**Background**

A hotel group wants night deliveries of meals and parcels to reach guest rooms without a member of staff leaving the desk. It will buy a wheeled indoor delivery robot by tender for its hotels. The expected volume is 2,000 robots a year.

**Goals**

- Serve two rooms in one trip from two closed bays, 10 kg in each. One takes a parcel 280 mm wide, 340 mm deep and 270 mm high, the other one 200 mm high. A guest can reach only the parcel meant for that room.
- Travel at 1.2 m/s on carpet and stone, climb 1:12 ramps, and cross 30 mm lift gaps and 10 mm sills.
- Drive for 7 hours without a break, at an average draw of 72 W.
- Stop within 0.5 m of full speed on an emergency stop, which then removes drive power. Never drive down stairs.
- When standing, stay upright under an 80 N push at the top.
- With a flat battery, staff can still roll it aside and take the parcels out.
- Keep one litre of spilled drink inside a bay.

**Constraints**

- At most 460 mm wide, 560 mm long and 1,150 mm high. It turns on the spot within a 700 mm circle.
- At most 50 kg empty, so that two people can lift it.
- A closing bay presses on a hand with at most 50 N.
- The existing charging stations have two horizontal contact bars 28 mm apart, centred 174 mm above the floor. They charge 25.6 V batteries at 29 V and 8 A.
- The lifts take calls by LoRa radio.
- Price: at most 7,000 euros delivered.
- The maker assembles robots and circuit boards. It has regular suppliers for castings, machining, pressings, welded frames, plastics by several processes, extrusions, sheet metal, rubber, springs and surface treatment.

## Design

## What the wheels must do

The pieces add up to an estimated 53 kg. The larger pack and the longer base will add to that, so I size for 57 + 2 × 10 = 77 kg.

- Ramp: 77 × 9.81 × 0.083 = 63 N, or 63 × 0.07 / 2 = 2.2 N m a wheel. Carpet adds an estimated 0.8.
- Stop: at 1.7 m/s², 1.2² / (2 × 1.7) = 0.42 m. Each wheel gives 77 × 1.7 × 0.07 / 2 = 4.6 N m.
- Speed: 1.2 / (π × 0.14) = 2.7 turns a second.

Bought 140 mm hub motors, rated 5 N m and 10 peak, do this without a reducer. Each carries a 6 N m spring brake.

## Choices that shape the robot

| Question | Taken | Rejected, and why |
|---|---|---|
| Two bays | Stacked | Side by side, two parcels need 560 mm of a 460 mm width. In line, even turned sideways, they fill all 560 mm of the length and leave no room for walls |
| Ground contact | Drive wheel and front castor share a rocker arm | Six rigid wheels: with the front castors on a 10 mm sill, the drive wheels hang 10 × 219/354 = 6 mm clear |
| Steadiness at rest | Solenoid bolts under the arms | Free rockers: an estimated 46 N at the top already lifts the rear castors |
| Doors | Sliding, one up and one down | A hinged leaf over a 320 mm mouth swings that far towards the guest |
| Chassis | Flat plates on posts | A die-cast base: a large tool to spread over 2,000 a year |
| Skin | Injection moulded | Thermoformed: hooks and bosses must be glued on |

## Grip while moving, a firm stand when not

The arm pivots 80 mm ahead of the wheel axle. A coil-over presses with 82 N on a 55 mm lever, which adds 4.5 N m to hold the tyre down. The drive wheels then carry about half of the empty robot.

At rest, a sprung 10 mm bolt shoots under each arm's tail with a 2 mm gap. The body can then nod by about one degree and no more. Loss of power also shoots the bolts.

Castors of 75 mm drop 37.5 − √(37.5² − 15²) = 3 mm into a lift gap.

The bottom plate takes the pivot loads. It is 3.42 mm S355, with an estimated 283 MPa at 2 g over a sill. That needs a test.

## Doors that pass each other

The lower door runs 16 mm behind the upper one. It rises 245 mm; the upper door drops 300 mm. Each slides across the other bay, whose own door stays shut, so only one parcel is within reach.

A worm gearmotor turns a cross shaft with a belt at each end, so both edges of the door move together. The worm also locks the door, which saves a brake and a latch. One turn moves the belt 20 × 5 = 100 mm, so 60 rpm gives 100 mm/s.

A door with its carriers weighs under 2 kg, or 20 N. The motor could pull 1 / 0.016 = 62 N. Its bridge limits it to 33 N, and a stalled door reverses.

## When the battery is flat

A quarter turn of the main switch's key in a second lock lifts both wheel brakes through Bowden cables. Behind two plugs in the rear panel, hexagon rods reach the door worms. A nut driver moves a door 100 / 50 = 2 mm a turn.

## Seeing, touching and stopping

The lidar scans 240 degrees through a slot between base and body. A camera in the same slot watches the floor ahead. Where it has not seen the floor, the robot runs at 0.3 m/s and stops in 0.3² / 3.4 = 0.026 m. The cliff sensors lead the axles of the trailing front castors by 61 mm.

The front shell is a bumper on two sprung plungers with 8 mm of travel. The charging contacts ride on two more plungers of the same kind at the rear.

The stop button first commands the 1.7 m/s² ramp, which takes 0.7 s. A hardware timer opens the drive relay and drops the brakes after 1.05 s.

## Materials and processes at 2,000 a year

| Pieces | Material | Process and what it asks |
|---|---|---|
| Cap, doors, panels, frame, liners, sill, base cover | ABS | Moulded; 3 mm walls, thinner ribs, draft |
| Base shells | PC-ABS, for knocks from luggage | Moulded; screw tabs of side and rear shells drilled afterwards |
| Lenses, window | PC | Moulded |
| Bottom plate | Steel S355 | Laser cut; clinch nuts for most threads |
| Arm plates, axle clamps | Steel S235 | Laser cut flat |
| Battery box, carriers, small brackets | Steel DC01 | Laser cut, most of them bent |
| Pivot brackets, bumper guides | Steel S235 | Progressive die, holes finished in a jig |
| Deck, floor, shelf, roof, castor mounts, cheeks | Aluminium 5052 | Laser cut; shelf and roof bent |
| Posts | Aluminium 6061 | Sawn hexagon bar, tapped |
| Uprights, jambs | Aluminium 6063 | Extruded, sawn, drilled |
| Arms | Aluminium 6061 | Sawn bar, milled, drilled and reamed |
| Damper lugs | Steel S235 | Sawn bar, drilled and reamed |
| Plungers | Hardened shafting | Turned at the ends |
| Pivot pins | Steel C10C | Cold headed, ground |
| Circuit boards | FR4 | Placed and reflowed |

The price sets three of these. One side-panel tool and one base-side-shell tool serve both hands. Four lengths of post come from one bar. Flat plates replace a casting.

Motors, castors, dampers, bolts, battery, rails, belts, bearings, computers, screen and sensors are bought.

## Leads

The body's leads rise in two bundles behind the liners, in the lidar's blind sector. No wire rides on a door. Only the leads to the arms, bumper and charging contacts flex, and the brakes' Bowden cables. The lift radio and the screen computer's antennas sit under the plastic cap. The battery slides onto a blind-mate socket, so no lead moves with it.

## Building and servicing it

1. Fit brackets, bolts and the complete arms to the bottom plate, then computer, drive, battery box and posts.
2. Add the deck with its boards and lidar, then close the base.
3. Bolt on the body floor with its uprights, then cheeks, door drives, shelf, carriers, belts and roof.
4. Cement the liners to the front frame and slide them in as one. Add doors, cap, side panels and rear panel.
5. Slide in the battery.

For service the rear panel comes off first, then a side panel slides back off its jamb. This uncovers belts and rails with the cap still on.

## Check against the brief

- Parcels: met. With their doors open the mouths are 320 mm wide and 291 and 211 mm high, above the lip that a spill asks for. The bays narrow to 312 mm at the back, and the lamps leave 384 mm of depth.
- Payload, 10 kg a bay: to be tested.
- One guest, one parcel: met in the layout, by a drive and a self-locking worm for each door, as long as one door opens at a time. The controller must ensure that, and how well a shut door resists forcing is to be tested.
- Speed: met, 164 rpm gives 1.2 m/s.
- Ramp: met on torque, 3.0 N m against 5 rated. Grip is to be tested.
- Gaps and sills: to be tested. A laden robot needs an estimated friction of 0.42 on a 10 mm sill.
- Seven hours at 72 W: missed. The calculation gives 512 / 72 = 7.1 h with a new pack run flat, but only 0.8 × 512 / 72 = 5.7 h when it has aged to 80 %. The pack must grow to 25 Ah, which gives 0.8 × 640 / 72 = 7.1 h when aged to 80 %. At the same width and height it is about 215 × 0.25 = 54 mm longer, so the drive and the computer ahead of it must be stacked, which has to be worked out.
- Emergency stop: 0.42 m by calculation, without the delay before the ramp begins. The rest of the 0.5 m allows about 0.06 s for that, which has to be measured. The stop needs an estimated friction of 0.43 laden, so it is to be tested on polished stone.
- Stairs: to be tested. At the rear there is a camera but no cliff sensor: sensors must be added there, or backing kept to floor that the robot has already seen.
- 80 N push: missed from the front. The estimate is 85 N from behind, empty and bolted, with the front castors 167 mm ahead of the centre of gravity. After backing, the rear ones touch the floor only 147 mm behind it: 85 × 147 / 167 = 75 N from the front, and 75 × 50 / 53 = 71 N at 50 kg. The castors must stand further apart, which takes a longer base, since they already swivel close to its shells. Then the push is to be tested from every side.
- Flat battery: the nut driver opens the bays. Rolling the robot aside with the key is to be tested, since the arm bolts stay shot.
- Spill: 316 × 389 × 24 mm = 2.9 litres behind the lip. Down a 1:12 ramp it keeps 316 × 288 × 24 / 2 = 1.1 litres, where a 12 mm lip would keep only 0.27. That is for an empty bay at steady speed, so it has to be tested with a parcel inside and under braking. The cemented joints and the four plugs in the lower bay's floor are to be tested.
- Size: met as it stands, 410 × 503 × 1,019 mm. The turning circle is 623 mm. The longer base may add at most 57 mm, and its turning circle must be checked again.
- Mass: missed, about 53 kg against 50. Cheeks, arms and castor mounts are aluminium; in steel they would weigh 6.8 kg, which is 4.5 more. The larger pack adds about 4.6 × 0.25 = 1.2 kg, so 4 kg must still go, and more with the longer base and a stronger bottom plate. Where to take it from has to be worked out.
- Door force: to be tested. The lower door closes downwards, so its weight adds to the drive: about 33 + 8 = 41 N. There is no safety edge.
- Charging station: met on position, with strips 28 mm apart and centred at 174 mm. Charging is to be tested.
- Lift radio: to be tested.
- Price: not costed. Parts, tools, assembly and delivery must be added up against the 7,000 euros before release. The shared tools, common bar and flat plates serve it.

Four weak spots stay open. While the robot travels the bolts are drawn, and a push from behind leans it onto its buffers; taller buffers, moved clear of the bolts that now pass 2 mm above them, must shorten that lean as far as sills and ramps allow, and the push that topples it has to be tested. A bolt cannot shoot if its wheel stands in a hollow deeper than about 1.5 mm, so each has a switch that closes only when it is fully out, and the robot rolls on, or calls staff, until both have shot. The bumper senses touch but cannot absorb a full-speed blow, so the controller holds the robot to 0.3 m/s wherever someone could step into the 0.42 m ahead of it, whether from beside its path, a doorway or a blind corner; this has to be tested. The larger pack, the longer base, the last 4 kg and the taller buffers are not in the model below yet; all of them hold up its release. The bottom plate is estimated to yield at 2.5 g, so a harder blow than a sill's could bend it; a thicker plate or stiffeners at the pivots must be worked out before release, and so must its fatigue over repeated sills.

design.py (build123d, millimetres) builds the pieces and their assembly, and ends with product, the parts list, where each made piece names the folder of its shop programs. Its other words: bodies: what moves as one, the first standing still; joins: how the copies of a body hold; joints: a tree, each at 0 in the pose drawn; stops: copies that meet at the end of a range; loops: pins that close a linkage; couples: gears, screws, belts and cables; rolls: how it runs on the floor; springs: their two ends; cables: drawn only; order: each copy with the way it comes from, and how far; show: about six seconds of the product at work; along: threaded on before the wire is fixed; bends: pressed aside as the other moves; carries: the load of its use; yearly: how many are made in a year; spec: the ratings, loads, sizes and flows of such a product; drives: what moves each axis; tools: tool points with their payload. Part 1 of 4:

FILE: design.py
"""Hotel delivery robot: two bays behind sliding doors, on a two-wheel base with rocker suspension."""

import math
from collections import defaultdict

from build123d import *


# ---- Skin. Shells and plates share the robot's origin; smaller pieces have their own.
HALF_W, HALF_L, CORNER = 205, 245, 70
SEAM_Y = HALF_L - CORNER  # where the corners run out into the sides
WALL, RIB, GAP = 3, 1.8, 0.5
DRAFT, LOW_DRAFT = 1, 0.6
BASE_Z0, BASE_Z1, BASE_EDGE = 28, 230, 8
BASE_LIP, BASE_FOOT, BASE_SIDE_Y = 12, 9, 171
BASE_END_Y = -BASE_SIDE_Y - 2 * GAP
BUMPER_OUT, BUMPER_FOOT = 10, 5  # the front shell is the bumper, and stands further ahead of the body than it travels
LAP_X, LAP_Y, LAP_T, LAP_Z = 200, 184, 2.5, (40, 218)  # the side shells run on behind the bumper's gap
GROOVE_Z, GROOVE_W, GROOVE_DEEP = 62, 2, 1
SMILE = [(-80, 165), (-44, 118), (44, 118), (80, 165)]
LIGHT = [(78, 170), (182, 170), (200, 177), (200, 192), (94, 192)]
STOP_Z, STOP_CUP, STOP_DEEP = 166, 50, 18
SONAR_X, SONAR_Z, SONAR_D = 14, 211, 14
WINDOW_X, WINDOW_Y, WINDOW_Z, WINDOW_W, WINDOW_H, WINDOW_WALL = 168, -212, 50, 30, 8, 1.5
SILL_Z0, SILL_Z1, LEDGE_Z, LEDGE_IN = 258, 283, 288, 14
LOWER_DOOR_Z0, LOWER_DOOR_Z1, LOWER_DOOR_IN = 289.5, 600, 16
UPPER_DOOR_Z0, PANEL_Z1, DOOR_EDGE_Y = 590, 957, -SEAM_Y - 2 * GAP
UPPER_DOOR_LIP, LOWER_DOOR_LIP, PANEL_LIP = 11, 6, 5
SLOT_Z0, SLOT_W = 322, 9
CAP_Z0, CAP_Z1, CAP_EDGE = 958, 988, 4
SCREEN_W, SCREEN_H, SCREEN_Y, SCREEN_Z, SCREEN_TILT = 265, 175, -90, 1005, 8
MOUND_TOP, MOUND_FOOT, MOUND_Y = (292, 199, 20), (348, 340, 48), -48
MOUND_ROWS = [(0, 0), (0.25, 0.2), (0.5, 0.52), (0.75, 0.84), (1, 1)]  # shares of the way in and up
SCREEN = Plane(Pos(0, SCREEN_Y, SCREEN_Z) * Rot(SCREEN_TILT, 0, 0))

# ---- Stock and holes
THIN, LIGHT_SHEET, PLATE, BOTTOM_T, FLOOR_T, THICK, HEAVY = 1.52, 1.9, 3.04, 3.42, 4.76, 6.35, 9.53
BAR_W, BAR_H, POST_AF, SHAFT_D = 31.75, 25.4, 19.05, 7.938
CLEAR = {3: 3.4, 3.5: 4, 4: 4.5, 5: 5.5, 6: 6.6, 8: 9}
CLINCH = {3: 4.2, 4: 5.4, 5: 6.4}
BOSS_D, PILOT = 7, 2.8  # for 3.5 mm thread-forming screws
INSERT_SEAT = 6  # the straight part of a heat-set insert's hole
PANEL_SLOT = (6.5, CLEAR[4])  # upright, so that a tall moulding can shrink and grow on the metal frame; its screw is drawn to 0.5 N m

# ---- Running gear
WHEEL_D, WHEEL_W, WHEEL_X = 140, 45, 170
AXLE_D, AXLE_SLOT, AXLE_AF, AXLE_Y, AXLE_Z = 16, 16.1, 14, -25, WHEEL_D / 2
ARM_X, ARM_Y0, ARM_Y1, ARM_H, ARM_BUMP, ARM_REBOUND = 120, -125, 25, 38.1, 9.5, 8
ARM_Z0 = AXLE_Z - AXLE_AF / 2 + 0.5  # the axle stands 0.5 proud, so the clamp squeezes it
ARM_Z1, PIVOT_Y, PIVOT_Z = ARM_Z0 + ARM_H, -105, 90
ARM_SCREWS_Y, CLAMP_PITCH = (-117, -82), 32
FORK_W, FORK_L, FORK_Y, FORK_PITCH, FORK_EAR, FORK_KNEE = 40.2, 60, PIVOT_Y + 28, 40, 12, 16
DOWEL_D, DOWEL_SEAT, DOWEL_SLIP, DOWEL_AT = 4, 3.98, 4.2, (9, 24)
PIN_D, PIN_SHANK, PIN_GRIP, PIN_HEAD, PIN_END, PIN_GROOVE = 10, 9.96, 40.6, (14, 3), 3.5, (8, 1.1)
SHOCK_Y0, SHOCK_Y1, SHOCK_EYE_W, SHOCK_SEAT, LUG_X, LUG_L, LUG_PITCH = -50, -132, 8.2, 28, ARM_X - 3, 40, 26
COIL_D, COIL_WIRE = 28, 3.2
SHOCK_X = LUG_X + BAR_W / 2 + SHOCK_EYE_W / 2 + 0.2
DECK_LUG_X = 2 * SHOCK_X - LUG_X  # outside the damper, beside a post
REBOUND_Y, REBOUND_D, REBOUND_H = 15, 12, 14  # the rubber takes the arm before the damper tops out
BOLT_D, BOLT_STROKE, BOLT_GAP, BOLT_CASE, BOLT_PITCH, BOLT_FOOT_Y = 10, 10, 2, (28, 52, 32), 38, 37
BOLT_Y, BOLT_Z, BOLT_GUIDE, ARMATURE = ARM_Y1 + 2, ARM_Z0 - BOLT_GAP - BOLT_D / 2, 12, (14, 20)
LEVER_X, LEVER_L, LEVER_T, LEVER_SWING, ANCHOR_Y, BOWDEN_D = 142, 26, 4, 20, 28, 4
KEY_TURN, LOCK_DRUM, LOCK_PORT = 90, 30, 4
CASTER_X, FRONT_CASTER_Y, REAR_CASTER_Y, CASTER_D, CASTER_TRAIL, CASTER_PITCH = 130, -180, 174, 75, 20, 46

# ---- Chassis
BOTTOM_Z, DECK_Z, FLOOR_Z, COVER_Z1, NECK_IN = 32, 200, 259, 225.5, 16
BOTTOM_TOP, DECK_TOP, FLOOR_TOP, MOUNT_TOP = BOTTOM_Z + BOTTOM_T, DECK_Z + PLATE, FLOOR_Z + FLOOR_T, ARM_Z1 + THICK
SHOCK_Z0, SHOCK_Z1 = ARM_Z1 + BAR_H / 2, DECK_Z - BAR_H / 2
BATTERY, PAD_T, PAD_SQUEEZED, END_PAD_T, END_PAD_SQUEEZED = (120, 215, 105), 6, 4.5, 8, 6
LID, LID_Y, LID_Z, LID_SCREW_Z = (158, 107), HALF_L - THIN, 88.5, 100
SOCKET_FLANGE, SOCKET_NOSE, SOCKET_Z, SOCKET_PITCH = (64, 22, 5), (36, 12, 8), 120, 52
BATTERY_Y0 = LID_Y - END_PAD_SQUEEZED - BATTERY[1]
BOX_W, BOX_H, BOX_Y0, BOX_EAR, BOX_SCREW_X = 125, BATTERY[2] + PAD_SQUEEZED + THIN, BATTERY_Y0 - SOCKET_FLANGE[2] - THIN, 17, 72
BOX_FOOT_Y, BOX_FOOT_PITCH, MAIN_SWITCH_Z = 84, 40, 181
LIDAR_Y, LIDAR_Z, LIDAR_W, LIDAR_PITCH = -150, 169, 60, 44
CAMERA, CAMERA_PITCH, CAMERA_NOSE, FRONT_CAMERA_Y, REAR_CAMERA_Y = (80, 20, 14), 45, 15, -216, 226
FAN_X, FAN_Z, FAN_PITCH, REAR_SONAR_X = 106, 140, 32, 110
BUMPER_X, BUMPER_Z, CONTACT_X, CONTACT_Z, PLUNGER_Y, PLUNGER_TRAVEL = 82, 142, 40, 174, -224, 8
GUIDE_L, GUIDE_W, GUIDE_PITCH, GUIDE_BORE, WASHER_T = 49, 42, (30, 22), 16.5, 2
BUSHING_D, BUSHING_FLANGE, BUSHING_PITCH = 15.875, 6, 29
PLUNGER_D, PLUNGER_THREAD, PLUNGER_RELIEF, TOMMY_Z = 9.525, (8, 13), (6.4, 2), 8
SPRING_WIRE, SPRING_D, SPRING_COILS, SPRING_FREE, SPRING_L = 1.3, 20, 6, 53, 40
GUIDE_Y = PLUNGER_Y + WASHER_T + SPRING_L + BUSHING_FLANGE + GUIDE_L / 2
PLUNGER_GROOVE = SPRING_L + BUSHING_FLANGE + GUIDE_L + 1
PLUNGER_L = PLUNGER_GROOVE + PIN_END
SWITCH_UP, SWITCH_PITCH, SWITCH_FOOT, SWITCH_GAP, SWITCH_PRONG = 11, 30, 3, 20, 5
CONTACT_FACE, CONTACT_DEEP, CONTACT_BOX, CONTACT_STRIP, CONTACT_PITCH, STUD_PITCH = -246, 14, (120, 46), (100, 12), 28, 40
SLEEVE_D, SLEEVE_FLANGE, TERMINAL_T, TERMINAL_L, TERMINAL_D = 5, (8, 1), 0.8, 14, 4
LIGHT_Y, LIGHT_X, LIGHT_SCREW_Z, LIGHT_PITCH, LENS_WALL = -196, 140, 160, 70, 2
STANDOFF_L, PCB_T, PCB_HOLE = 10, 1.6, 3.2
POWER_BOARD, CONTROL_BOARD, DOOR_BOARD, LIGHT_BOARD = (140, 120), (110, 60), (100, 60), (104, 41)
POWER_Y, CONTROL_Y, DOOR_BOARD_Y, LIGHT_BOARD_Z, PCB_MARGIN = 5, 104, 110, 173.5, 5
NAV_Y, NAV_PITCH, DRIVE_Y, DRIVE_PITCH, CLIFF_Y, CLIFF_PITCH, IMU_Y, IMU_PITCH = -164, (106, 70), -47, (110, 100), -221, 28, -84, 36
SONAR_UNIT, SONAR_UNIT_AT, SONAR_UNIT_PITCH = (30, 42, 12), (96, 66), 52

# ---- Body
ROOF_X, ROOF_Z, ROOF_FLANGE, FRAME_SCREW_Z = 196, 960, 20, 971.5
ROOF_TOP = ROOF_Z + LIGHT_SHEET
BAY_W, BAY_Y0, BAY_Y1, BAY_R = 320, -207, 185, 12
LOWER_BAY, UPPER_BAY = (298, 533), (640, 955)
BAY_LIP = 24  # keeps parcels out of the doors' way, and a litre of drink in the bay down a 1:12 ramp
EAR_X, EAR_OUT, TAB_X, LAMP_DOWN, ACCESS_D, VENT_D = 110, 13, 50, 35, 10, 8
TROUGH_L, CEMENT, LINER_BOSS_Y, LINER_BOSS_UP = 12, 0.05, 196, 20
FRAME_X, FRAME_Y, FRAME_Z1 = 170, -174, 980
SHELF_TOP, SHELF_Y0, SHELF_Y1, SHELF_FLANGE = UPPER_BAY[0] - WALL, -160, 206, 24
SHELF_SCREW_Z = SHELF_TOP - 14
CHEEK_X, CHEEK_Y0, CHEEK_Y1, CHEEK_Z0, CHEEK_Z1 = 165, -164, 8, 296, 957
CHEEK_OUT, CHEEK_SCREWS_Z, CHEEK_SHELF_Y = CHEEK_X + PLATE, (306, 470, 740, 945), (-97, -4)
CHEEK_WAIST_Y, CHEEK_ARMS_Z, CHEEK_WINDOWS = -55, (528, 648, 912), ((425, 200), (780, 260))
UPRIGHT_W, UPRIGHT_L, UPRIGHT_WALL, PORT_PITCH, FRONT_UPRIGHT_Y, REAR_UPRIGHT_Y = 15, 40, 4, 30, -67, 182
UPRIGHT_H = ROOF_Z - FLOOR_TOP
PANEL_Z, PANEL_RIB_PITCH, PANEL_SLIDE, TONGUE_W, TONGUE_L = (SILL_Z1 + PANEL_Z1) / 2, 70, 6, 24, 19
HOOKS, TONGUES, SPACERS = (-280, -140, 0, 140, 280), (-290, -100, 100, 290), (-315, 315)  # heights from the side panel's middle
JAMB_Y, JAMB_W, JAMB_T, JAMB_WALL, JAMB_L, SPACER_Y, SPACER_L = -139, 26, 8.9, 1.5, 650, -145, 25
JAMB_X, JAMB_HEAD, JAMB_HOLES = CHEEK_OUT + SPACER_L, 8.5, [(SPACER_Y - JAMB_Y, z) for z in SPACERS]
FIN_X, FIN_Y, FIN_T, HOOK_L, HOOK_H, HOOK_GRIP, STEADY_Y, STEADY_D = JAMB_X + 3.5, -119, 2, 8, 8, 5, 40, 14
BRACKET_X, BRACKET_W, BRACKET_Y, BRACKET_PITCH, PANEL_SCREWS_Z = 126, 24, 213, 14, (300, 943)
SCREW_RECESS, PLUG_RECESS, BRUSH_Y, BRUSH_W = (10, 3), (22, 5), -164.5, 6
PANEL_SEAT_Y = HALF_L - SCREW_RECESS[1] - WALL
TRUNK_X, TRUNK_Y, TRUNK_SLOT, CHEEK_SLOT, WAY_D = 88, 213, (44, 16), (18, 8), 24
SERVICE, SERVICE_Z, SERVICE_DEEP, SERVICE_PITCH = (150, 44), 880, 6, 45
GLASS_T, GASKET_T, GASKET_FREE, SCREEN_BODY, VESA = 1.8, 2, 3, (232, 148, 16), 75
PAN_MARGIN, PAN_WINDOW_D, PAN_WINDOW_X = 8, 50, 80  # screen bracket
HATCH, HATCH_Z, HATCH_PITCH, PLUG_D = (220, 100), 580, 204, 16
SPEAKER_Y, SPEAKER_Z, SPEAKER_PITCH = 233, 930, 82
ANTENNA_X, ANTENNA_Y = (-140, 0, 140), 195
JUNCTION, JUNCTION_Y, JUNCTION_PITCH = (100, 24, 22), 172, 112
UI_Y, UI_PITCH, RADIO_X, RADIO_PITCH = 55, (130, 60), -135, 66

# ---- Door drives
SHAFT_Z, IDLER_Z, SHAFT_L, SHAFT_FLAT, FLAT_L = 565, 940, 374, 3.4, 60
PULLEY_TEETH, BELT_PITCH, PULLEY_D, BELT_T, BELT_W, BELT_X = 20, 5, 31, 1, 6, 182.3
PULLEY_W, HUB_L = 9.5, 8.7
RAIL_Z0, RAIL_Z1, RAIL_H, RAIL_BASE, RAIL_SCREWS_Z = 315, 885, 6, 1.2, (365, 520, 690, 838)
SLIDER_L, SLIDER_PITCH, BUFFER_D = 20, 14, 8
CARRIER_Y, CARRIER_FLANGE, CARRIER_HOLE = -168, 10.5, 6.5
LOWER_BOSS_Y, DOOR_SCREW_Y, WEB_SLOT = -180, -166, 5
CLAMP_L, CLAMP_H, CLAMP_SCREW_Y, CLAMP_SCREW_PITCH, CLAMP_BOSS_H = 30, 10.5, 9, 18, 8
WORM_UP, WORM_RATIO, WORM_SOCKET, ROD_AF, ROD_END_Y, ROD_BUSH = 24, 50, (95, 105), 6.35, 230, (10, 7)
MOTOR_X, WORM_Z = CHEEK_X - 17, SHAFT_Z + WORM_UP
MOTOR_PITCH, BEARING_D, BEARING_W, BEARING_LIP = 34, 12.7, 4, 0.8
BEARING_SEAT, CROSS_SHAFT_D = 12.69, 7.89  # FR1810 bearing: pressed into a reamed K7 seat; the shaft slips through
STUD_COLLAR = BELT_X - PULLEY_W / 2 - 0.1 - CHEEK_OUT
STUD_L, STUD_D, STUD_JOURNAL, STUD_BORE, IDLER_SLOT = STUD_COLLAR + PULLEY_W + 0.2, 12, 7.96, 4.3, (20, 6)
END_SWITCH_Y, END_SWITCH_SCREW, END_SWITCH_TAIL, CHEEK_WAY = PORT_PITCH / 2, -14, -21, (-93, 602)
DOORS = {
    "lower": dict(rail_x=CHEEK_OUT, rail_y=-151, shaft_y=-108, travel=245, bosses=(330, 450, 570), sliders=(340, 560), clamp_z=603, switches=(328, 573), motor_side=-1),
    "upper": dict(rail_x=CHEEK_OUT + UPRIGHT_W, rail_y=FRONT_UPRIGHT_Y, shaft_y=-22, travel=-300, bosses=(628, 770, 903), sliders=(640, 860), clamp_z=903, switches=(603, 903), motor_side=1),
}
for door in DOORS.values():
    door["belt_y"] = door["shaft_y"] - (PULLEY_D + BELT_T) / 2
    door["buffers"] = (door["sliders"][0] + min(door["travel"], 0) - (SLIDER_L + BUFFER_D) / 2, door["sliders"][1] + max(door["travel"], 0) + (SLIDER_L + BUFFER_D) / 2)
LOWER, UPPER = DOORS["lower"], DOORS["upper"]
WEB_X = LOWER["rail_x"] + RAIL_H - THIN  # the lower door's brackets lie inside their carriers
LOWER |= dict(boss_x=WEB_X + CARRIER_HOLE, boss_y=LOWER_BOSS_Y)
UPPER |= dict(boss_x=UPPER["rail_x"] + RAIL_H + CARRIER_HOLE, boss_y=CARRIER_Y)

X, Y, Z = Vector(1, 0, 0), Vector(0, 1, 0), Vector(0, 0, 1)
ADD, CUT, KEEP = Mode.ADD, Mode.SUBTRACT, Mode.INTERSECT
SIDES, ORIGIN, FAR = (-1, 1), [(0, 0, 0)], 1100


def paired(*points):
    """Each point and its mirror image in X."""
    return [(side * p[0], *p[1:]) for p in points for side in SIDES]


def grid(pitch_x, pitch_y, x=0, y=0):
    """The corners of a hole pattern; two holes if one pitch is 0."""
    return sorted({(x + i * pitch_x / 2, y + j * pitch_y / 2) for i in SIDES for j in SIDES})


def at_z(points, z):
    return [(x, y, z) for x, y in points]


def at_y(points, y):
    return [(x, y, z) for x, z in points]


def at_x(points, x):
    return [(x, y, z) for y, z in points]


def board_holes(size, y=0):
    return grid(size[0] - 2 * PCB_MARGIN, size[1] - 2 * PCB_MARGIN, 0, y)


# ---- Hole patterns that two pieces share
FRONT_POSTS, INNER_REAR_POSTS, OUTER_REAR_POSTS = paired((82, -72)), paired((82, 170)), paired((172, REAR_CASTER_Y))
LONG_POSTS, SHORT_POSTS = FRONT_POSTS + paired((184, -110), (178, 89)), paired((100, 100), (150, 100))
REAR_POSTS, NECK_POSTS = INNER_REAR_POSTS + OUTER_REAR_POSTS, FRONT_POSTS + INNER_REAR_POSTS
SIDE_FOOT_TAB, SIDE_TOP_TAB, REAR_FOOT_TAB, REAR_TOP_TAB = (189, 128), (186, 152), (72, 224), (134, 222)
COVER_WELLS, SILL_WELLS = paired((150, 20), (150, 170)), paired((110, -160), (110, 0), (110, 125))
GUIDES = {"bumper": paired((BUMPER_X, GUIDE_Y - BUMPER_OUT, BUMPER_Z)), "contacts": paired((CONTACT_X, -GUIDE_Y, CONTACT_Z))}
GUIDE_SCREWS = [p for pair in GUIDES.values() for x, y, _ in pair for p in grid(*GUIDE_PITCH, x, y)]
LIDAR_SEAT_SCREWS, DECK_UNIT_SCREWS = grid(100, 36, 0, LIDAR_Y), grid(IMU_PITCH, 0, 0, IMU_Y) + grid(0, SONAR_UNIT_PITCH, *SONAR_UNIT_AT)
FORK_SCREWS, FORK_DOWELS = paired(*grid(0, FORK_PITCH, ARM_X, FORK_Y)), [(end * DOWEL_AT[0], end * DOWEL_AT[1]) for end in SIDES]
DOWELS = [(side * ARM_X + x, FORK_Y + y) for side in SIDES for x, y in FORK_DOWELS]
BOLT_SCREWS = paired(*grid(BOLT_PITCH, 0, ARM_X, BOLT_Y + BOLT_FOOT_Y))
BOTTOM_UNIT_SCREWS, BOX_SCREWS = grid(*NAV_PITCH, 0, NAV_Y) + grid(*DRIVE_PITCH, 0, DRIVE_Y), grid(2 * BOX_SCREW_X, BOX_FOOT_PITCH, 0, BOX_FOOT_Y)
FRONT_WAY, POWER_WAY, REAR_WAY, CHARGE_WAY = (44, -80), (88, 20), (88, 112), (0, 172)
FLOOR_WAYS = paired((TRUNK_X, TRUNK_Y)) + [(0, FRONT_CAMERA_Y + 24)]
DECK_WAYS = paired(FRONT_WAY, POWER_WAY, REAR_WAY) + [CHARGE_WAY]
FRAME_SCREWS, CAP_BOSSES = paired((TAB_X, BAY_Y0, FRAME_SCREW_Z)), paired((100, -197), (120, 135))
LINER_BOSSES = {bay: paired((x, LINER_BOSS_Y, bay[0] + LINER_BOSS_UP)) for bay, x in ((LOWER_BAY, BRACKET_X), (UPPER_BAY, TAB_X))}
BRACKET_SCREWS, WINDING_HOLES = paired(*grid(0, BRACKET_PITCH, BRACKET_X, BRACKET_Y)), paired((MOTOR_X, WORM_Z))
PANEL_SCREWS = paired(*[(BRACKET_X, z) for z in PANEL_SCREWS_Z])
UPRIGHTS = paired((CHEEK_OUT + UPRIGHT_W / 2, FRONT_UPRIGHT_Y), (CHEEK_X + UPRIGHT_W / 2, REAR_UPRIGHT_Y))
LIGHT_SCREWS = grid(LIGHT_PITCH, 0, LIGHT_X, LIGHT_SCREW_Z)
DECK_LUG_SCREWS = paired(*grid(0, LUG_PITCH, DECK_LUG_X + ARM_X - LUG_X, SHOCK_Y1))
CONTACT_STUDS, TERMINAL_Y = grid(STUD_PITCH, CONTACT_PITCH, 0, CONTACT_Z), -CONTACT_FACE - WALL - SLEEVE_FLANGE[1]
LEAD_STUDS = {pole: (-pole * STUD_PITCH / 2, CONTACT_Z + pole * CONTACT_PITCH / 2) for pole in SIDES}


# ======== Features


def slope(degrees):
    return math.tan(math.radians(degrees))


def level(z, x=0, y=0):
    return Plane((x, y, z))


def facing_front(y, x=0, z=0):
    """A sketch plane with X to the right and Z up, which extrudes toward the front."""
    return Plane((x, y, z), X, -Y)


def facing_right(x, y=0, z=0):
    return Plane((x, y, z), Y, X)


def rectangle(plane, width, height, radius=0):
    with BuildSketch(plane) as sketch:
        RectangleRounded(width, height, radius) if radius else Rectangle(width, height)
    return sketch.sketch


def outline(plane, points, radius=0, grow=0):
    """A polygon with rounded corners."""
    turning = sum(a[0] * b[1] - a[1] * b[0] for a, b in zip(points, points[1:] + points[:1]))
    with BuildSketch(plane) as sketch:
        Polygon(*(points if turning > 0 else points[::-1]), align=None)
        if radius:
            fillet(sketch.vertices(), radius)
        if grow:
            offset(amount=grow)
    return sketch.sketch


def symmetric(half):
    return half + [(-x, y) for x, y in reversed(half)]


def plan(inset, z):
    """The robot's footprint, set in from its skin."""
    return rectangle(level(z), 2 * (HALF_W - inset), 2 * (HALF_L - inset), CORNER - inset)


def column(inset, z0, z1, mode=ADD, taper=0):
    extrude(plan(inset, z0), z1 - z0, taper=taper, mode=mode)


def block(x0, x1, y0, y1, z0, z1, mode=ADD):
    with Locations(((x0 + x1) / 2, (y0 + y1) / 2, (z0 + z1) / 2)):
        Box(abs(x1 - x0), abs(y1 - y0), abs(z1 - z0), mode=mode)


def rods(starts, way, d, length, mode=ADD, draft=0):
    """Round bars from each start along a way; with draft they widen as they go."""
    foot = (Align.CENTER, Align.CENTER, Align.MIN)
    with Locations(*[Plane(start, z_dir=way).location for start in starts]):
        if draft:
            Cone(d / 2, d / 2 + length * slope(draft), length, align=foot, mode=mode)
        else:
            Cylinder(d / 2, length, align=foot, mode=mode)


def holes(starts, way, d, depth):
    rods(starts, way, d, depth, CUT)


def slots(plane, centres, length, width, depth, angle=0, mode=CUT):
    with BuildSketch(plane) as sketch:
        with Locations(*centres):
            SlotOverall(length, width, rotation=angle)
    extrude(sketch.sketch, depth, mode=mode)


def turned(profile, mode=ADD):
    """A profile of (radius, z) revolved about Z."""
    revolve(outline(Plane.XZ, profile), Axis.Z, mode=mode)


def hexagon(z0, z1, across_flats, mode=ADD):
    with BuildSketch(level(z0)) as sketch:
        RegularPolygon(across_flats / 2, 6, major_radius=False)
    extrude(sketch.sketch, z1 - z0, mode=mode)


def flange(corner, out, up, length, height, t):
    """A square bend of inner radius t and its leg. corner: the middle of the sharp outer edge, 2 t beyond the flat sheet."""
    with BuildSketch(Plane(corner, out, out.cross(up))) as section:
        with Locations((-2 * t, 2 * t)):
            Circle(2 * t)
            Circle(t, mode=CUT)
            Rectangle(2 * t, 2 * t, align=(Align.MIN, Align.MAX), mode=KEEP)
        with Locations((0, 2 * t)):
            Rectangle(t, height - 2 * t, align=(Align.MAX, Align.MIN))
    extrude(section.sketch, length / 2, both=True)


def bosses(tips, way, length, depth):
    """Screw bosses, from their free ends toward the wall that they stand on."""
    rods(tips, way, BOSS_D, length, draft=LOW_DRAFT)
    holes(tips, way, PILOT, depth)


def corner_bosses(tips, inset):
    """Tubes for M3 inserts, which run forward into a curved wall and are cored down to it."""
    with BuildPart() as tubes:
        rods(tips, -Y, BOSS_D, 50, draft=LOW_DRAFT)
        holes(tips, -Y, 4, INSERT_SEAT)
        rods([Vector(tip) - Y * INSERT_SEAT for tip in tips], -Y, 4, 50 - INSERT_SEAT, CUT, -LOW_DRAFT)
        column(inset + 1.5, 0, FAR, KEEP)
    add(tubes.part)


def wells(points, z0, z1):
    """Cups that reach down from a moulded deck to the plate that it is screwed to."""
    rods(at_z(points, z0), Z, 16, z1 - z0, draft=DRAFT)
    rods(at_z(points, z0 + WALL), Z, 11, z1 - z0, CUT, DRAFT)
    holes(at_z(points, z0), Z, CLEAR[4], WALL)


def draft_wedge(z0, z1, edge_y):
    """The side view of a shell that is drawn toward the front: top and bottom lean in."""
    lean = 100 * slope(LOW_DRAFT)
    return outline(Plane.YZ, [(edge_y, z0), (edge_y, z1), (edge_y - 100, z1 - lean), (edge_y - 100, z0 + lean)])


def end_solid(inset, z0, z1, edge_y, edge_radius=0):
    """The front end of the footprint between two heights."""
    with BuildPart() as end:
        column(inset, z0 - 1, z1 + 1)
        extrude(draft_wedge(z0, z1, edge_y), FAR, both=True, mode=KEEP)
        if edge_radius:
            rims = [e for e in end.edges() if e.bounding_box().size.Z < 2 and e.center().Y < edge_y - 0.2]
            fillet(rims, edge_radius)
    return end.part


def end_shell(inset, z0, z1, edge_y, top_lip, foot_lip, edge_radius):
    """A wall that wraps round both corners, with a lip turned in above and below."""
    add(end_solid(inset, z0, z1, edge_y, edge_radius))
    add(end_solid(inset + WALL, z0 + WALL, z1 - WALL, edge_y, max(edge_radius - WALL, 0)), mode=CUT)
    column(inset + top_lip, (z0 + z1) / 2, z1 + 1, CUT)
    column(inset + foot_lip, z0 - 1, (z0 + z1) / 2, CUT)


def ribs(plane, centres, width, length, height):
    """Ribs that stand on the back of a plane."""
    for centre in centres:
        root = Plane(plane.from_local_coords(centre), plane.x_dir, -plane.z_dir)
        extrude(rectangle(root, width, length), height, taper=DRAFT)


def tab(screw, inward, reach):
    """A lug, reach from its wall to its screw."""
    plane, lean = Plane(screw, inward, Z), slope(LOW_DRAFT)
    ends = [(Plane(plane.from_local_coords((u, 0, WALL / 2 - 3 * lean)), plane.y_dir, inward), width, WALL - 2 * (u + 3) * lean) for u, width in ((-reach, 20), (6, 16))]
    loft([rectangle(*end) for end in ends], ruled=True)


def tab_holes(points):
    holes([Vector(p) - Z for p in points], Z, CLEAR[4], WALL + 2)


def recesses(points, d, depth, bore):
    """Flat-bottomed cups in the front end's skin, each with a hole."""
    with BuildPart() as cups:
        rods(at_y(points, depth + WALL - HALF_L), -Y, d + 4, depth + WALL, draft=10)
        column(WALL / 2, 0, FAR, KEEP)
    add(cups.part)
    rods(at_y(points, depth - HALF_L), -Y, d, depth, CUT, 10)
    holes(at_y(points, depth - HALF_L), Y, bore, WALL)


# ======== Skin of the base


def skin_layer(back, front, inset0, inset1):
    """What the loft between two front-view sketches covers of the layer between two insets."""
    with BuildPart() as layer:
        loft([back, front], ruled=True)
        column(inset0, 0, FAR, KEEP)
        column(inset1, 0, FAR, CUT)
    return layer.part


def base_end(top_lip, foot_lip, sonar_x):
    end_shell(0, BASE_Z0, BASE_Z1, BASE_END_Y, top_lip, foot_lip, BASE_EDGE)
    add(skin_layer(*[rectangle(facing_front(y, 0, GROOVE_Z), FAR, GROOVE_W) for y in (0, -FAR)], -1, GROOVE_DEEP), mode=CUT)
    sockets = at_y(paired((sonar_x, SONAR_Z)), -HALF_L + 10)
    rods(sockets, -Y, SONAR_D + 2 * RIB, 8, draft=DRAFT)
    holes(sockets, -Y, SONAR_D, 10)


def insert_bosses(x, z, wall_y):
    """Two bosses for the M8 inserts that the plungers screw into."""
    tips = paired((x, PLUNGER_Y, z))
    rods(tips, -Y, 16, PLUNGER_Y - wall_y, draft=LOW_DRAFT)
    rods(tips, -Y, 9, PLUNGER_Y - wall_y, CUT, -LOW_DRAFT)


def light_outline(side, y, grow):
    return outline(facing_front(y), [(side * x, z) for x, z in LIGHT], 5, grow)


def smile():
    with BuildSketch(facing_front(-HALF_L + GROOVE_DEEP / 2)) as crease:
        with BuildLine():
            FilletPolyline(*SMILE, radius=30)
            offset(amount=GROOVE_W / 2)
        make_face()
    return crease.sketch


def window_outline(grow, y=WINDOW_Y):
    return rectangle(facing_front(y, WINDOW_X, WINDOW_Z), WINDOW_W + 2 * grow, WINDOW_H + 2 * grow, 3.5 + grow)


def window_layer(grow, inset0, inset1):
    return skin_layer(window_outline(grow), window_outline(grow - 40 * slope(LOW_DRAFT), WINDOW_Y - 40), inset0, inset1)


def make_base_front_shell():
    with BuildPart() as shell:
        base_end(BASE_LIP + BUMPER_OUT, BUMPER_FOOT, SONAR_X)
        corner_bosses(at_y(paired(*LIGHT_SCREWS), LIGHT_Y - LENS_WALL), 0)
        inside = facing_front(-HALF_L + WALL)
        ribs(inside, [(0, 90)], 260, RIB, 5)
        ribs(inside, paired((BUMPER_X, BUMPER_Z - 36)), RIB, 120, 9)
        ribs(inside, paired((BUMPER_X, BUMPER_Z)), 90, RIB, 8)
        insert_bosses(BUMPER_X, BUMPER_Z, -HALF_L + WALL)
        cup_floor = -HALF_L + STOP_DEEP
        rods([(0, cup_floor + WALL, STOP_Z)], -Y, STOP_CUP + 4, STOP_DEEP + 1, draft=DRAFT)
        rods([(0, cup_floor, STOP_Z)], -Y, STOP_CUP - 0.4, STOP_DEEP + 1, CUT, DRAFT)
        holes([(0, cup_floor, STOP_Z)], Y, 22.3, WALL)  # IEC 60947-5-1 panel hole
        for side in SIDES:
            extrude(light_outline(side, LIGHT_Y + 10, 0.35), 65, taper=LOW_DRAFT, mode=CUT)
        extrude(window_outline(0), HALF_L, mode=CUT)
        extrude(smile(), GROOVE_DEEP, mode=CUT)
    return shell.part


def shell_screws(foot, top):
    """Where the screws bear on a shell's tabs, under the bottom plate and under the deck."""
    return at_z(foot, BOTTOM_Z - WALL) + at_z(top, DECK_Z - WALL)


REAR_SHELL_SCREWS = shell_screws(*[paired((x, -y)) for x, y in (REAR_FOOT_TAB, REAR_TOP_TAB)])
SIDE_SHELL_SCREWS = shell_screws(*[grid(0, 2 * y, x) for x, y in (SIDE_FOOT_TAB, SIDE_TOP_TAB)])


def rear_shell_moulding():
    """Drawn facing the front, like its twin. Its openings are"""
    with BuildPart() as shell:
        base_end(BASE_LIP, BASE_FOOT, REAR_SONAR_X)
        inside = facing_front(-HALF_L + WALL)
        for x, y, z in REAR_SHELL_SCREWS:
            tab((x, y, z), Y, HALF_L + y - (7.3 if z < BOTTOM_Z else 2.5))
        bosses(at_y(grid(FAN_PITCH, FAN_PITCH, FAN_X, FAN_Z), -HALF_L + WALL + 10), -Y, 11, 10)
        slots(inside, paired(*[(FAN_X, FAN_Z + 6 * k) for k in range(-3, 4)]), 21, 3, WALL)
        slots(inside, [(0, DECK_TOP + CAMERA[2] / 2)], CAMERA[0] - 4, 10, WALL)
        extrude(rectangle(facing_front(-HALF_L + WALL, 0, CONTACT_Z), CONTACT_BOX[0] + 2, CONTACT_BOX[1] + 2, 7), WALL, mode=CUT)
        extrude(rectangle(facing_front(-HALF_L + 2 * WALL, 0, LID_Z), LID[0] + 2, LID[1] + 2, 7), 2 * WALL, mode=CUT)
        holes(paired((FAN_X, -HALF_L, MAIN_SWITCH_Z)), Y, 22.3, WALL)  # main switch and brake release
    return shell.part


def make_base_rear_shell():
    with BuildPart() as shell:
        add(rear_shell_moulding())
        tab_holes(REAR_SHELL_SCREWS)
    return shell.part


def side_shell_moulding():
    with BuildPart() as shell:
        lean = 2 * BASE_LIP * slope(DRAFT)
        for inset, mode in ((0, ADD), (WALL, CUT)):
            x0, x1, z0, z1 = HALF_W - 2 * BASE_LIP, HALF_W - inset, BASE_Z0 + inset, BASE_Z1 - inset
            extrude(outline(Plane.XZ, [(x0, z0 - lean), (x1, z0), (x1, z1), (x0, z1 + lean)], BASE_EDGE - inset), BASE_SIDE_Y, both=True, mode=mode)
        block(0, HALF_W - BASE_LIP, -FAR, FAR, 0, FAR, CUT)
        block(0, HALF_W - BASE_FOOT, -FAR, FAR, 0, GROOVE_Z, CUT)
        block(HALF_W - GROOVE_DEEP, FAR, -FAR, FAR, GROOVE_Z - GROOVE_W / 2, GROOVE_Z + GROOVE_W / 2, CUT)
        ribs(facing_right(HALF_W - WALL), paired((45, 118), (135, 118)), RIB, 150, 5)
        for x, y, z in SIDE_SHELL_SCREWS:
            tab((x, y, z), -X, HALF_W - x - (5 if z < BOTTOM_Z else 2.5))
        wall_x, back_x, root_y = HALF_W - WALL, LAP_X - LAP_T, BASE_SIDE_Y - LAP_T
        lap = [(wall_x, root_y), (wall_x, BASE_SIDE_Y), (LAP_X, BASE_SIDE_Y + 0.2), (LAP_X, LAP_Y), (back_x, LAP_Y), (back_x, root_y + 0.2)]
        for end in SIDES:
            extrude(outline(level(LAP_Z[0]), [(x, end * y) for x, y in lap]), LAP_Z[1] - LAP_Z[0])
    return shell.part


def make_base_side_shell():
    with BuildPart() as shell:
        add(side_shell_moulding())
        tab_holes(SIDE_SHELL_SCREWS)
    return shell.part


def light_lens(side):
    """An opal tub: its face is flush with the skin, and the LED board closes its back."""
    with BuildPart() as room:
        extrude(light_outline(side, LIGHT_Y, -LENS_WALL), 55, taper=LOW_DRAFT)
        column(LENS_WALL, 0, FAR, KEEP)
    with BuildPart() as lens:
        extrude(light_outline(side, LIGHT_Y, 0), 55, taper=LOW_DRAFT)
        column(0, 0, FAR, KEEP)
        for x, z in LIGHT_SCREWS:
            extrude(rectangle(facing_front(LIGHT_Y, side * x, z + 3), 12, 17, 1), LENS_WALL)
            holes([(side * x, LIGHT_Y, z)], -Y, CLEAR[3], LENS_WALL)
        add(room.part, mode=CUT)
    return lens.part


def make_left_lens():
    return light_lens(-1)


def make_right_lens():
    return light_lens(1)


def make_corner_window():
    with BuildPart() as window:
        add(window_layer(0, 0, WALL))
        add(skin_layer(window_outline(3), window_outline(3, -FAR), WALL, WALL + WINDOW_WALL))
        add(window_layer(-WINDOW_WALL, WINDOW_WALL, 2 * WALL), mode=CUT)
    return window.part


def make_base_cover():
    """The floor of the lidar slot. Its neck hides the posts and leaves the lidar 240 degrees."""
    rise = FLOOR_Z - 1 - COVER_Z1
    blind_sector = symmetric([(60, LIDAR_Y + 38), (300, LIDAR_Y + 38 + 240 * slope(31)), (300, 300)])
    with BuildPart() as neck:
        for inset, z, way, mode in ((0, COVER_Z1, 1, ADD), (1.9, COVER_Z1 + rise, -1, CUT)):
            with BuildSketch(mode=Mode.PRIVATE) as section:
                add(plan(NECK_IN + inset, 0))
                add(outline(Plane.XY, blind_sector, 20, -inset), mode=KEEP)
                fillet([v for v in section.vertices() if abs(v.X) > 150 and v.Y < 0], 20 - inset)
            face = section.face().moved(Pos(0, 0, z))
            extrude(face if way > 0 else -face, rise, taper=LOW_DRAFT, mode=mode)
    with BuildPart() as cover:
        column(BASE_LIP - 1, COVER_Z1 - WALL, COVER_Z1)
        add(neck.part)
        wells(COVER_WELLS, DECK_TOP, COVER_Z1)
        feet = at_z(paired((135, -180)), DECK_TOP)
        rods(feet, Z, 9, COVER_Z1 - WALL - DECK_TOP, draft=LOW_DRAFT)
        rods(feet, Z, 6, COVER_Z1 - WALL - DECK_TOP, CUT, -LOW_DRAFT)
        extrude(rectangle(level(COVER_Z1, 0, 90), 236, 264, 12), -WALL, mode=CUT)
        extrude(rectangle(level(COVER_Z1, 0, -60), 126, 84, 12), -WALL, mode=CUT)
        holes(at_z(FRONT_POSTS, COVER_Z1), -Z, 26, WALL)
        holes([(0, LIDAR_Y, COVER_Z1)], -Z, LIDAR_W - 2, WALL)
    return cover.part


def make_contact_carrier():
    with BuildPart() as carrier:
        back = facing_front(CONTACT_FACE + CONTACT_DEEP, 0, CONTACT_Z)
        extrude(rectangle(back, *CONTACT_BOX, 6), CONTACT_DEEP, taper=DRAFT)
        extrude(rectangle(back, CONTACT_BOX[0] - 5, CONTACT_BOX[1] - 5, 3.5), CONTACT_DEEP - WALL, taper=DRAFT, mode=CUT)
        insert_bosses(CONTACT_X, CONTACT_Z, CONTACT_FACE + WALL)
        holes(at_y(CONTACT_STUDS, CONTACT_FACE), Y, SLEEVE_D + 0.3, WALL)
    return carrier.part


# ======== Skin of the body


def sill_solid(inset):
    """The sill's band, its bevelled front ledge, and the platform that the lower liner stands on."""
    lean = (SILL_Z1 - SILL_Z0 - inset) * slope(DRAFT)
    with BuildPart() as sill:
        loft([plan(inset + lean, SILL_Z1 - inset), plan(LEDGE_IN + inset - 1, LEDGE_Z - inset)], ruled=True)
        edge_y = -SEAM_Y - GAP - inset
        extrude(outline(Plane.YZ, [(edge_y + 1, SILL_Z0), (FAR, SILL_Z0), (FAR, LEDGE_Z + 1), (edge_y - 1, LEDGE_Z + 1)]), FAR, both=True, mode=CUT)
        column(inset, SILL_Z0, SILL_Z1 - inset, taper=DRAFT)
        column(LEDGE_IN + inset - 2, SILL_Z1 - inset - 1, LEDGE_Z - inset, taper=20)
        extrude(rectangle(level(LEDGE_Z - inset), 280 - 2 * inset, 384 - 2 * inset, 20 - inset), LOWER_BAY[0] - WALL - LEDGE_Z, taper=3)
    return sill.part


def make_sill():
    with BuildPart() as sill:
        platform = LOWER_BAY[0] - WALL
        add(sill_solid(0))
        add(sill_solid(WALL), mode=CUT)
        wells(SILL_WELLS, FLOOR_TOP, platform)
        rods(at_z(BRACKET_SCREWS, LEDGE_Z - 9), Z, BOSS_D + 2, 7, draft=LOW_DRAFT)
        holes(at_z(BRACKET_SCREWS, LEDGE_Z), -Z, 5, 9)  # for M4 inserts
        holes(at_z(NECK_POSTS, platform), -Z, PLUG_D + 3, WALL)
        for x, y in UPRIGHTS:
            extrude(rectangle(level(SILL_Z1, x, y), UPRIGHT_W + 1, UPRIGHT_L + 1, 1), 10, mode=CUT)
        slots(level(SILL_Z1), paired((TRUNK_X, TRUNK_Y)), *TRUNK_SLOT, 10)
    return sill.part


def boss_tips(door):
    return paired(*[(door["boss_x"], door["boss_y"], z) for z in door["bosses"]])


def door_panel(door, inset, z0, z1, lip):
    """The upper door's bosses, and the lower door's brackets, reach back through the front frame's slots to the carriers."""
    room = end_solid(inset + WALL, z0 + WALL, z1 - WALL, DOOR_EDGE_Y)
    with BuildPart() as panel:
        end_shell(inset, z0, z1, DOOR_EDGE_Y, lip, lip, 1.5)
        with Locations((-0.6, 0, 0), (0.6, 0, 0)):  # the wall thins toward the bosses, against sink marks
            add(room, mode=CUT)
        corner_bosses(boss_tips(door), inset)
        ribs(facing_front(-HALF_L + inset + WALL), paired((40, (z0 + z1) / 2), (120, (z0 + z1) / 2)), RIB, z1 - z0 - 5, lip - WALL)  # flush with the lips, so that no parcel is hooked
    return panel.part


def make_upper_door():
    return door_panel(UPPER, 0, UPPER_DOOR_Z0, PANEL_Z1, UPPER_DOOR_LIP)


def make_lower_door():
    return door_panel(LOWER, LOWER_DOOR_IN, LOWER_DOOR_Z0, LOWER_DOOR_Z1, LOWER_DOOR_LIP)


def hook_throat():
    """The room that the jamb's fin slides into. It widens toward the front, and leaves no lip beside the door's bosses."""
    skin_x, root_y = HALF_W - WALL, FIN_Y + GAP
    run = HALF_L + root_y
    return outline(Plane.XY, [(skin_x + run * slope(LOW_DRAFT), -HALF_L), (skin_x, root_y), (FIN_X, root_y), (FIN_X - run * slope(5), -HALF_L)])


def make_side_panel():
    """Five hooks slide forward over the jamb's fin, four tongues are screwed to the rear upright, and a tube steadies its middle on the shelf.

    The left one stands on its head. Its inside is
    """
    height, edge_y, lip_x, seat_x = PANEL_Z1 - SILL_Z1, SEAM_Y - GAP, HALF_W - PANEL_LIP, CHEEK_X + UPRIGHT_W + WALL
    rim, inside = facing_right(lip_x, 0, PANEL_Z), facing_right(HALF_W - WALL, 0, PANEL_Z)
    with BuildPart() as panel:
        extrude(rectangle(rim, 2 * edge_y, height), PANEL_LIP, taper=DRAFT)
        fillet(panel.edges().group_by(Axis.X)[-1], 1)
        extrude(rectangle(rim, 2 * (edge_y - WALL), height - 2 * WALL), PANEL_LIP - WALL, taper=DRAFT, mode=CUT)
        ribs(inside, [(FIN_Y - HOOK_GRIP + HOOK_L / 2, z) for z in HOOKS], HOOK_L, TONGUE_W, HOOK_H)
        extrude(hook_throat(), FAR, mode=CUT)
        ribs(inside, [(-100, 0), (0, 0), (100, 0)], RIB, height - 30, 5)
        ribs(inside, [(27, k * PANEL_RIB_PITCH) for k in range(-4, 5) if k], 278, RIB, 4.5)
        ribs(rim, [(edge_y - WALL + TONGUE_L / 2, z) for z in TONGUES], TONGUE_L, TONGUE_W, lip_x - seat_x + WALL)
        extrude(outline(level(SILL_Z1), [(lip_x, edge_y), (lip_x, HALF_L), (seat_x, HALF_L), (seat_x, edge_y + 0.3)]), height, mode=CUT)
        holes([(seat_x, REAR_UPRIGHT_Y, PANEL_Z + TONGUES[1])], -X, CLEAR[4], WALL)  # sets its height
        slots(facing_right(seat_x, REAR_UPRIGHT_Y, PANEL_Z), [(0, z) for z in TONGUES if z != TONGUES[1]], *PANEL_SLOT, -WALL, 90)
        foot, reach = [(CHEEK_X + 0.3, STEADY_Y, PANEL_Z)], HALF_W - WALL - CHEEK_X - 0.3
        rods(foot, X, STEADY_D, reach, draft=LOW_DRAFT)
        rods(foot, X, STEADY_D - 2.4, reach, CUT, -LOW_DRAFT)
    return panel.part


def make_rear_panel():
    """Drawn facing the front. It has a pocket for two 16 mm buttons and the service port, the speaker's grille, a hatch,
    two plugged holes for winding the doors, and four sunk screws"""
    with BuildPart() as panel:
        end_shell(0, SILL_Z1, PANEL_Z1, -SEAM_Y - GAP, PANEL_LIP, PANEL_LIP, 1)
        ribs(facing_front(-HALF_L + WALL), paired((45, 575), (125, 575)), RIB, 520, 5)
        floor_y = -HALF_L + SERVICE_DEEP
        extrude(rectangle(Plane((0, -HALF_L + 1, SERVICE_Z), X, Y), SERVICE[0] + 2 * WALL, SERVICE[1] + 2 * WALL, 15), SERVICE_DEEP + WALL - 1, taper=10)
        extrude(rectangle(Plane((0, -HALF_L, SERVICE_Z), X, Y), *SERVICE, 12), SERVICE_DEEP, taper=10, mode=CUT)
        holes([(k * SERVICE_PITCH, floor_y, SERVICE_Z) for k in (-1, 0, 1)], Y, 16.2, WALL)
        bosses(at_y(grid(SPEAKER_PITCH, 0, 0, SPEAKER_Z), -SPEAKER_Y), -Y, 10, 9)
        slots(facing_front(-HALF_L + WALL), [(6 * k, SPEAKER_Z) for k in range(-4, 5)], 22, 2, WALL, 90)
        hatch, tips = Plane((0, -HALF_L, HATCH_Z), X, Y), at_y(grid(HATCH_PITCH, 0, 0, HATCH_Z), -HALF_L + WALL + INSERT_SEAT)
        extrude(rectangle(hatch.offset(1), HATCH[0] + 2 * WALL, HATCH[1] + 2 * WALL, 11), 2 * WALL - 1, taper=10)
        rods(tips, -Y, BOSS_D + 1, INSERT_SEAT - 1, draft=DRAFT)
        extrude(rectangle(hatch, *HATCH, 8), WALL, taper=10, mode=CUT)
        extrude(rectangle(hatch, HATCH_PITCH - 20, HATCH[1] - 20, 6), 10, mode=CUT)
        holes(tips, -Y, 4, INSERT_SEAT)
        recesses(PANEL_SCREWS, *SCREW_RECESS, CLEAR[4])
        slots(facing_front(-PANEL_SEAT_Y), paired((BRACKET_X, PANEL_SCREWS_Z[1])), *PANEL_SLOT, WALL, 90)
        recesses(WINDING_HOLES, *PLUG_RECESS, PLUG_D)
    return panel.part


def make_service_hatch():
    """Uncovers the door board and the trunk's plugs"""
    with BuildPart() as hatch:
        extrude(rectangle(Plane.XY, HATCH[0] - 2, HATCH[1] - 2, 7), WALL, taper=DRAFT)
        holes(at_z(grid(HATCH_PITCH, 0), 0), Z, CLEAR[3.5], WALL)
    return hatch.part


def trough(floor_z):
    """Laps under a liner's floor and up its corners"""
    with BuildPart() as lap:
        back = Plane((0, BAY_Y0, floor_z + 2 * BAY_R), X, Y)
        for grow, taper, mode in ((WALL + RIB, LOW_DRAFT, ADD), (WALL + CEMENT, -LOW_DRAFT, CUT)):
            extrude(rectangle(back, BAY_W + 2 * grow, 4 * BAY_R + 2 * grow, BAY_R + grow), TROUGH_L, taper=taper, mode=mode)
        block(-FAR, FAR, -FAR, FAR, floor_z + WALL, FAR, CUT)
    return lap.part

def make_front_frame():
    """The fascia behind the doors, with both bays' mouths, a trough for each liner's floor, and the slots for the doors' mountings."""
    with BuildPart() as frame:
        slot_in, slot_out, slot_top = UPPER["boss_x"] - SLOT_W / 2, HALF_W - WALL - 1, UPPER["bosses"][-1] + 8
        half = [(slot_out, LEDGE_Z), (slot_out, SLOT_Z0), (slot_in, SLOT_Z0), (slot_in, slot_top), (slot_out, slot_top), (slot_out, FRAME_Z1)]
        extrude(outline(facing_front(FRAME_Y + WALL), symmetric(half)), WALL)
        for inset, mode in ((0, ADD), (WALL, CUT)):
            x, y = FRAME_X - inset, BAY_Y0 - WALL + inset
            extrude(outline(level(LEDGE_Z), symmetric([(x - 0.6, y), (x + 0.6, y + 70)]), 6 - inset), FRAME_Z1 - LEDGE_Z, mode=mode)
        extrude(draft_wedge(LEDGE_Z, FRAME_Z1, FRAME_Y + WALL), FAR, both=True, mode=KEEP)
        for z0, z1 in (LOWER_BAY, UPPER_BAY):
            extrude(rectangle(facing_front(BAY_Y0, 0, (z0 + BAY_LIP + z1) / 2), BAY_W, z1 - z0 - BAY_LIP, BAY_R), WALL, mode=CUT)
            add(trough(z0))
            holes(paired((EAR_X, BAY_Y0, z1 + EAR_OUT)), -Y, CLEAR[3.5], WALL)
        z0, z1 = LOWER["bosses"][0], LOWER["bosses"][-1] + LOWER["travel"]
        slots(facing_front(FRAME_Y + WALL), paired((WEB_X + 0.6, (z0 + z1) / 2)), z1 - z0 + 24, WEB_SLOT, WALL, 90)
        slots(facing_front(BAY_Y0), [(x, z) for x, _, z in FRAME_SCREWS], *PANEL_SLOT, WALL, 90)
    return frame.part


def bay_solid(bay, grow):
    """A bay's room, grown all round. Its floor is level: the ceiling takes the draft of both."""
    (z0, z1), back = bay, BAY_Y1 - WALL + grow
    lean = (back - BAY_Y0) * slope(LOW_DRAFT)
    with BuildPart() as room:
        mouth = rectangle(facing_front(BAY_Y0, 0, (z0 + z1) / 2), BAY_W + 2 * grow, z1 - z0 + 2 * grow, BAY_R + grow)
        end = rectangle(facing_front(back, 0, (z0 + z1) / 2 - lean), BAY_W + 2 * (grow - lean), z1 - z0 + 2 * (grow - lean), BAY_R + grow)
        loft([mouth, end], ruled=True)
    return room.part


def liner(bay):
    z1 = bay[1]
    with BuildPart() as tub:
        add(bay_solid(bay, WALL))
        add(bay_solid(bay, 0), mode=CUT)
        bosses(LINER_BOSSES[bay], -Y, LINER_BOSS_Y - BAY_Y1, LINER_BOSS_Y - BAY_Y1)
        for side in SIDES:
            extrude(rectangle(facing_front(BAY_Y0 + WALL, side * EAR_X, z1 + EAR_OUT - 2.5), 20, 18, 1), WALL)
        bosses(paired((EAR_X, BAY_Y0 + 11, z1 + EAR_OUT)), -Y, 9, 11)
        holes([(TRUNK_X, BAY_Y1, z1 - LAMP_DOWN)], -Y, 8, WALL)
    return tub.part


def make_lower_liner():
    with BuildPart() as tub:
        add(liner(LOWER_BAY))
        holes([(0, BAY_Y1, sum(LOWER_BAY) / 2)], -Y, VENT_D, WALL)
        holes(at_z(NECK_POSTS, LOWER_BAY[0] + 1), -Z, PLUG_D, WALL + 2)  # a key reaches the four screws that hold the body on the base
    return tub.part


def make_upper_liner():
    with BuildPart() as tub:
        add(liner(UPPER_BAY))
        holes([(0, BAY_Y1, sum(UPPER_BAY) / 2)], -Y, VENT_D, WALL)
        holes(at_z(CAP_BOSSES, UPPER_BAY[1] - 15), Z, ACCESS_D, 20)  # a driver reaches the cap's screws through these
    return tub.part


def cap_solid(inset):
    """The cap's rim, and the mound that tilts the screen toward the guest."""
    with BuildPart() as mound:
        sections = []
        for inward, upward in MOUND_ROWS:
            w, h, r = (foot + inward * (top - foot) for foot, top in zip(MOUND_FOOT, MOUND_TOP))
            y, z = MOUND_Y + inward * (SCREEN_Y - MOUND_Y), SCREEN_Z - (1 - upward) * (SCREEN_Z - CAP_Z1 + 0.3)
            sections.append(rectangle(Plane(Pos(0, y, z - inset) * Rot(upward * SCREEN_TILT, 0, 0)), w - inset / 2, h - inset / 2, r))
        loft(sections)
    with BuildPart() as cap:
        column(inset, CAP_Z0, CAP_Z1 - inset, taper=DRAFT)
        fillet(cap.edges().group_by(Axis.Z)[-1], CAP_EDGE - inset)
        add(mound.part)
    return cap.part


def make_cap():
    with BuildPart() as cap:
        add(cap_solid(0))
        add(cap_solid(WALL), mode=CUT)
        ledge = SCREEN.offset(-GLASS_T - GASKET_T)
        extrude(rectangle(ledge.offset(-WALL), SCREEN_W + 7, SCREEN_H + 7, 7), WALL + GASKET_T - 0.5, dir=Z)
        extrude(rectangle(ledge, SCREEN_W + 2, SCREEN_H + 2, 5), 5, dir=Z, mode=CUT)
        extrude(rectangle(ledge, SCREEN_BODY[0] + 2, SCREEN_BODY[1] + 2, 2), 5, dir=Z, both=True, mode=CUT)
        bosses(at_z(CAP_BOSSES, ROOF_TOP), Z, CAP_Z1 - ROOF_TOP - 0.1, 23)
    return cap.part


# ======== Chassis


def drilled(t, *patterns):
    """Through holes in a plate that lies on z = 0: (diameter, points) for each size."""
    for d, points in patterns:
        holes(at_z(points, 0), Z, d, t)


def make_bottom_plate():
    with BuildPart() as plate:
        front_caster_bay = [(66, -240), (66, -140), (98, -107), (136, -107), (165, -116), (183, -137), (199, -137)]
        wheel_bay = [(199, -97), (145, -97), (145, 48), (199, 48)]
        rear_caster_bay = [(199, 137), (183, 137), (160, 111), (98, 111), (66, 144), (66, 196), (81, 218), (81, 233)]
        extrude(outline(Plane.XY, symmetric(front_caster_bay + wheel_bay + rear_caster_bay), 4), BOTTOM_T)
        drilled(
            BOTTOM_T,
            (CLEAR[8], LONG_POSTS + SHORT_POSTS),
            (CLINCH[5], FORK_SCREWS),
            (DOWEL_SEAT, DOWELS),
            (CLINCH[4], grid(2 * SIDE_FOOT_TAB[0], 2 * SIDE_FOOT_TAB[1]) + paired(REAR_FOOT_TAB) + BOTTOM_UNIT_SCREWS + BOX_SCREWS + BOLT_SCREWS),
            (3, paired((ARM_X, REBOUND_Y))),
            (12, grid(2 * ARM_X, CLAMP_PITCH, 0, AXLE_Y)),  # a driver reaches the axle clamps' screws
        )
    return plate.part


def make_deck_plate():
    with BuildPart() as deck:
        extrude(outline(Plane.XY, symmetric([(196, -200), (196, 232)]), 20), PLATE)
        column(9, 0, PLATE, KEEP)
        tabs = grid(2 * SIDE_TOP_TAB[0], 2 * SIDE_TOP_TAB[1]) + paired(REAR_TOP_TAB)
        drilled(
            PLATE,
            (CLEAR[8], LONG_POSTS + REAR_POSTS),
            (CLINCH[5], DECK_LUG_SCREWS),
            (CLEAR[3], grid(CAMERA_PITCH, 0, 0, REAR_CAMERA_Y)),
            (CLINCH[4], tabs + COVER_WELLS + LIDAR_SEAT_SCREWS + GUIDE_SCREWS),
            (CLINCH[3], board_holes(POWER_BOARD, POWER_Y) + board_holes(CONTROL_BOARD, CONTROL_Y) + DECK_UNIT_SCREWS),
            (WAY_D, DECK_WAYS),
        )
        extrude(rectangle(level(0, 0, LIDAR_Y), LIDAR_W + 4, LIDAR_W + 4, 4), PLATE, mode=CUT)
    return deck.part


def make_caster_mount():
    """Carries a rear caster beside the battery; the left one lies the other way up."""
    with BuildPart() as mount:
        extrude(outline(Plane.XY, [(88, 88), (162, 88), (162, 112), (184, 166), (184, 207), (70, 207), (70, 156), (88, 112)], 6), THICK)
        drilled(THICK, (CLEAR[8], [(x, y) for x, y in SHORT_POSTS + REAR_POSTS if x > 0]), (5, grid(CASTER_PITCH, CASTER_PITCH, CASTER_X, REAR_CASTER_Y)))
    return mount.part


def post(length):
    with BuildPart() as bar:
        hexagon(0, length, POST_AF)
        for z, way in ((0, Z), (length, -Z)):
            holes([(0, 0, z)], way, 8, 17)
            holes([(0, 0, z)], way, 6.8, 21)
    return bar.part


def make_long_post():
    return post(DECK_Z - BOTTOM_TOP)


def make_short_post():
    return post(ARM_Z1 - BOTTOM_TOP)


def make_rear_post():
    return post(DECK_Z - MOUNT_TOP)


def make_neck_post():
    return post(FLOOR_Z - DECK_TOP)


def make_pivot_bracket():
    """Two dowels set the wheel's toe. Origin: the middle of its foot."""
    with BuildPart() as fork:
        half, y, rise = FORK_L / 2, PIVOT_Y - FORK_Y, PIVOT_Z - BOTTOM_TOP
        top, nose = rise + FORK_EAR, y - FORK_EAR
        block(-FORK_W / 2 + 2 * PLATE, FORK_W / 2 - 2 * PLATE, -half, half, 0, PLATE)
        for side in SIDES:
            flange((side * FORK_W / 2, 0, 0), X * side, Z, -2 * nose, top, PLATE)
        ear = [(-half, 0), (half, 0), (half, FORK_KNEE), (y + 10, top), (nose + 5, top), (nose, top - 5), (nose, rise - 8), (-half, FORK_KNEE)]
        extrude(outline(Plane.YZ, ear), FORK_W, both=True, mode=KEEP)
        holes([(-FORK_W / 2, y, rise)], X, PIN_D, FORK_W)
        drilled(PLATE, (CLEAR[5], grid(0, FORK_PITCH)), (DOWEL_SLIP, FORK_DOWELS))
    return fork.part


def tapped(starts, way, d, core, depth):
    holes(starts, way, d, depth)
    holes(starts, way, core, depth + 3)


def cross_bore(y, d):
    """A reamed hole across a bar, with a lead-in at each end."""
    holes([(-BAR_W / 2, y, 0)], X, d, BAR_W)
    for side in SIDES:
        rods([(side * (BAR_W / 2 - 0.5), y, 0)], X * side, d, 0.5, CUT, 45)
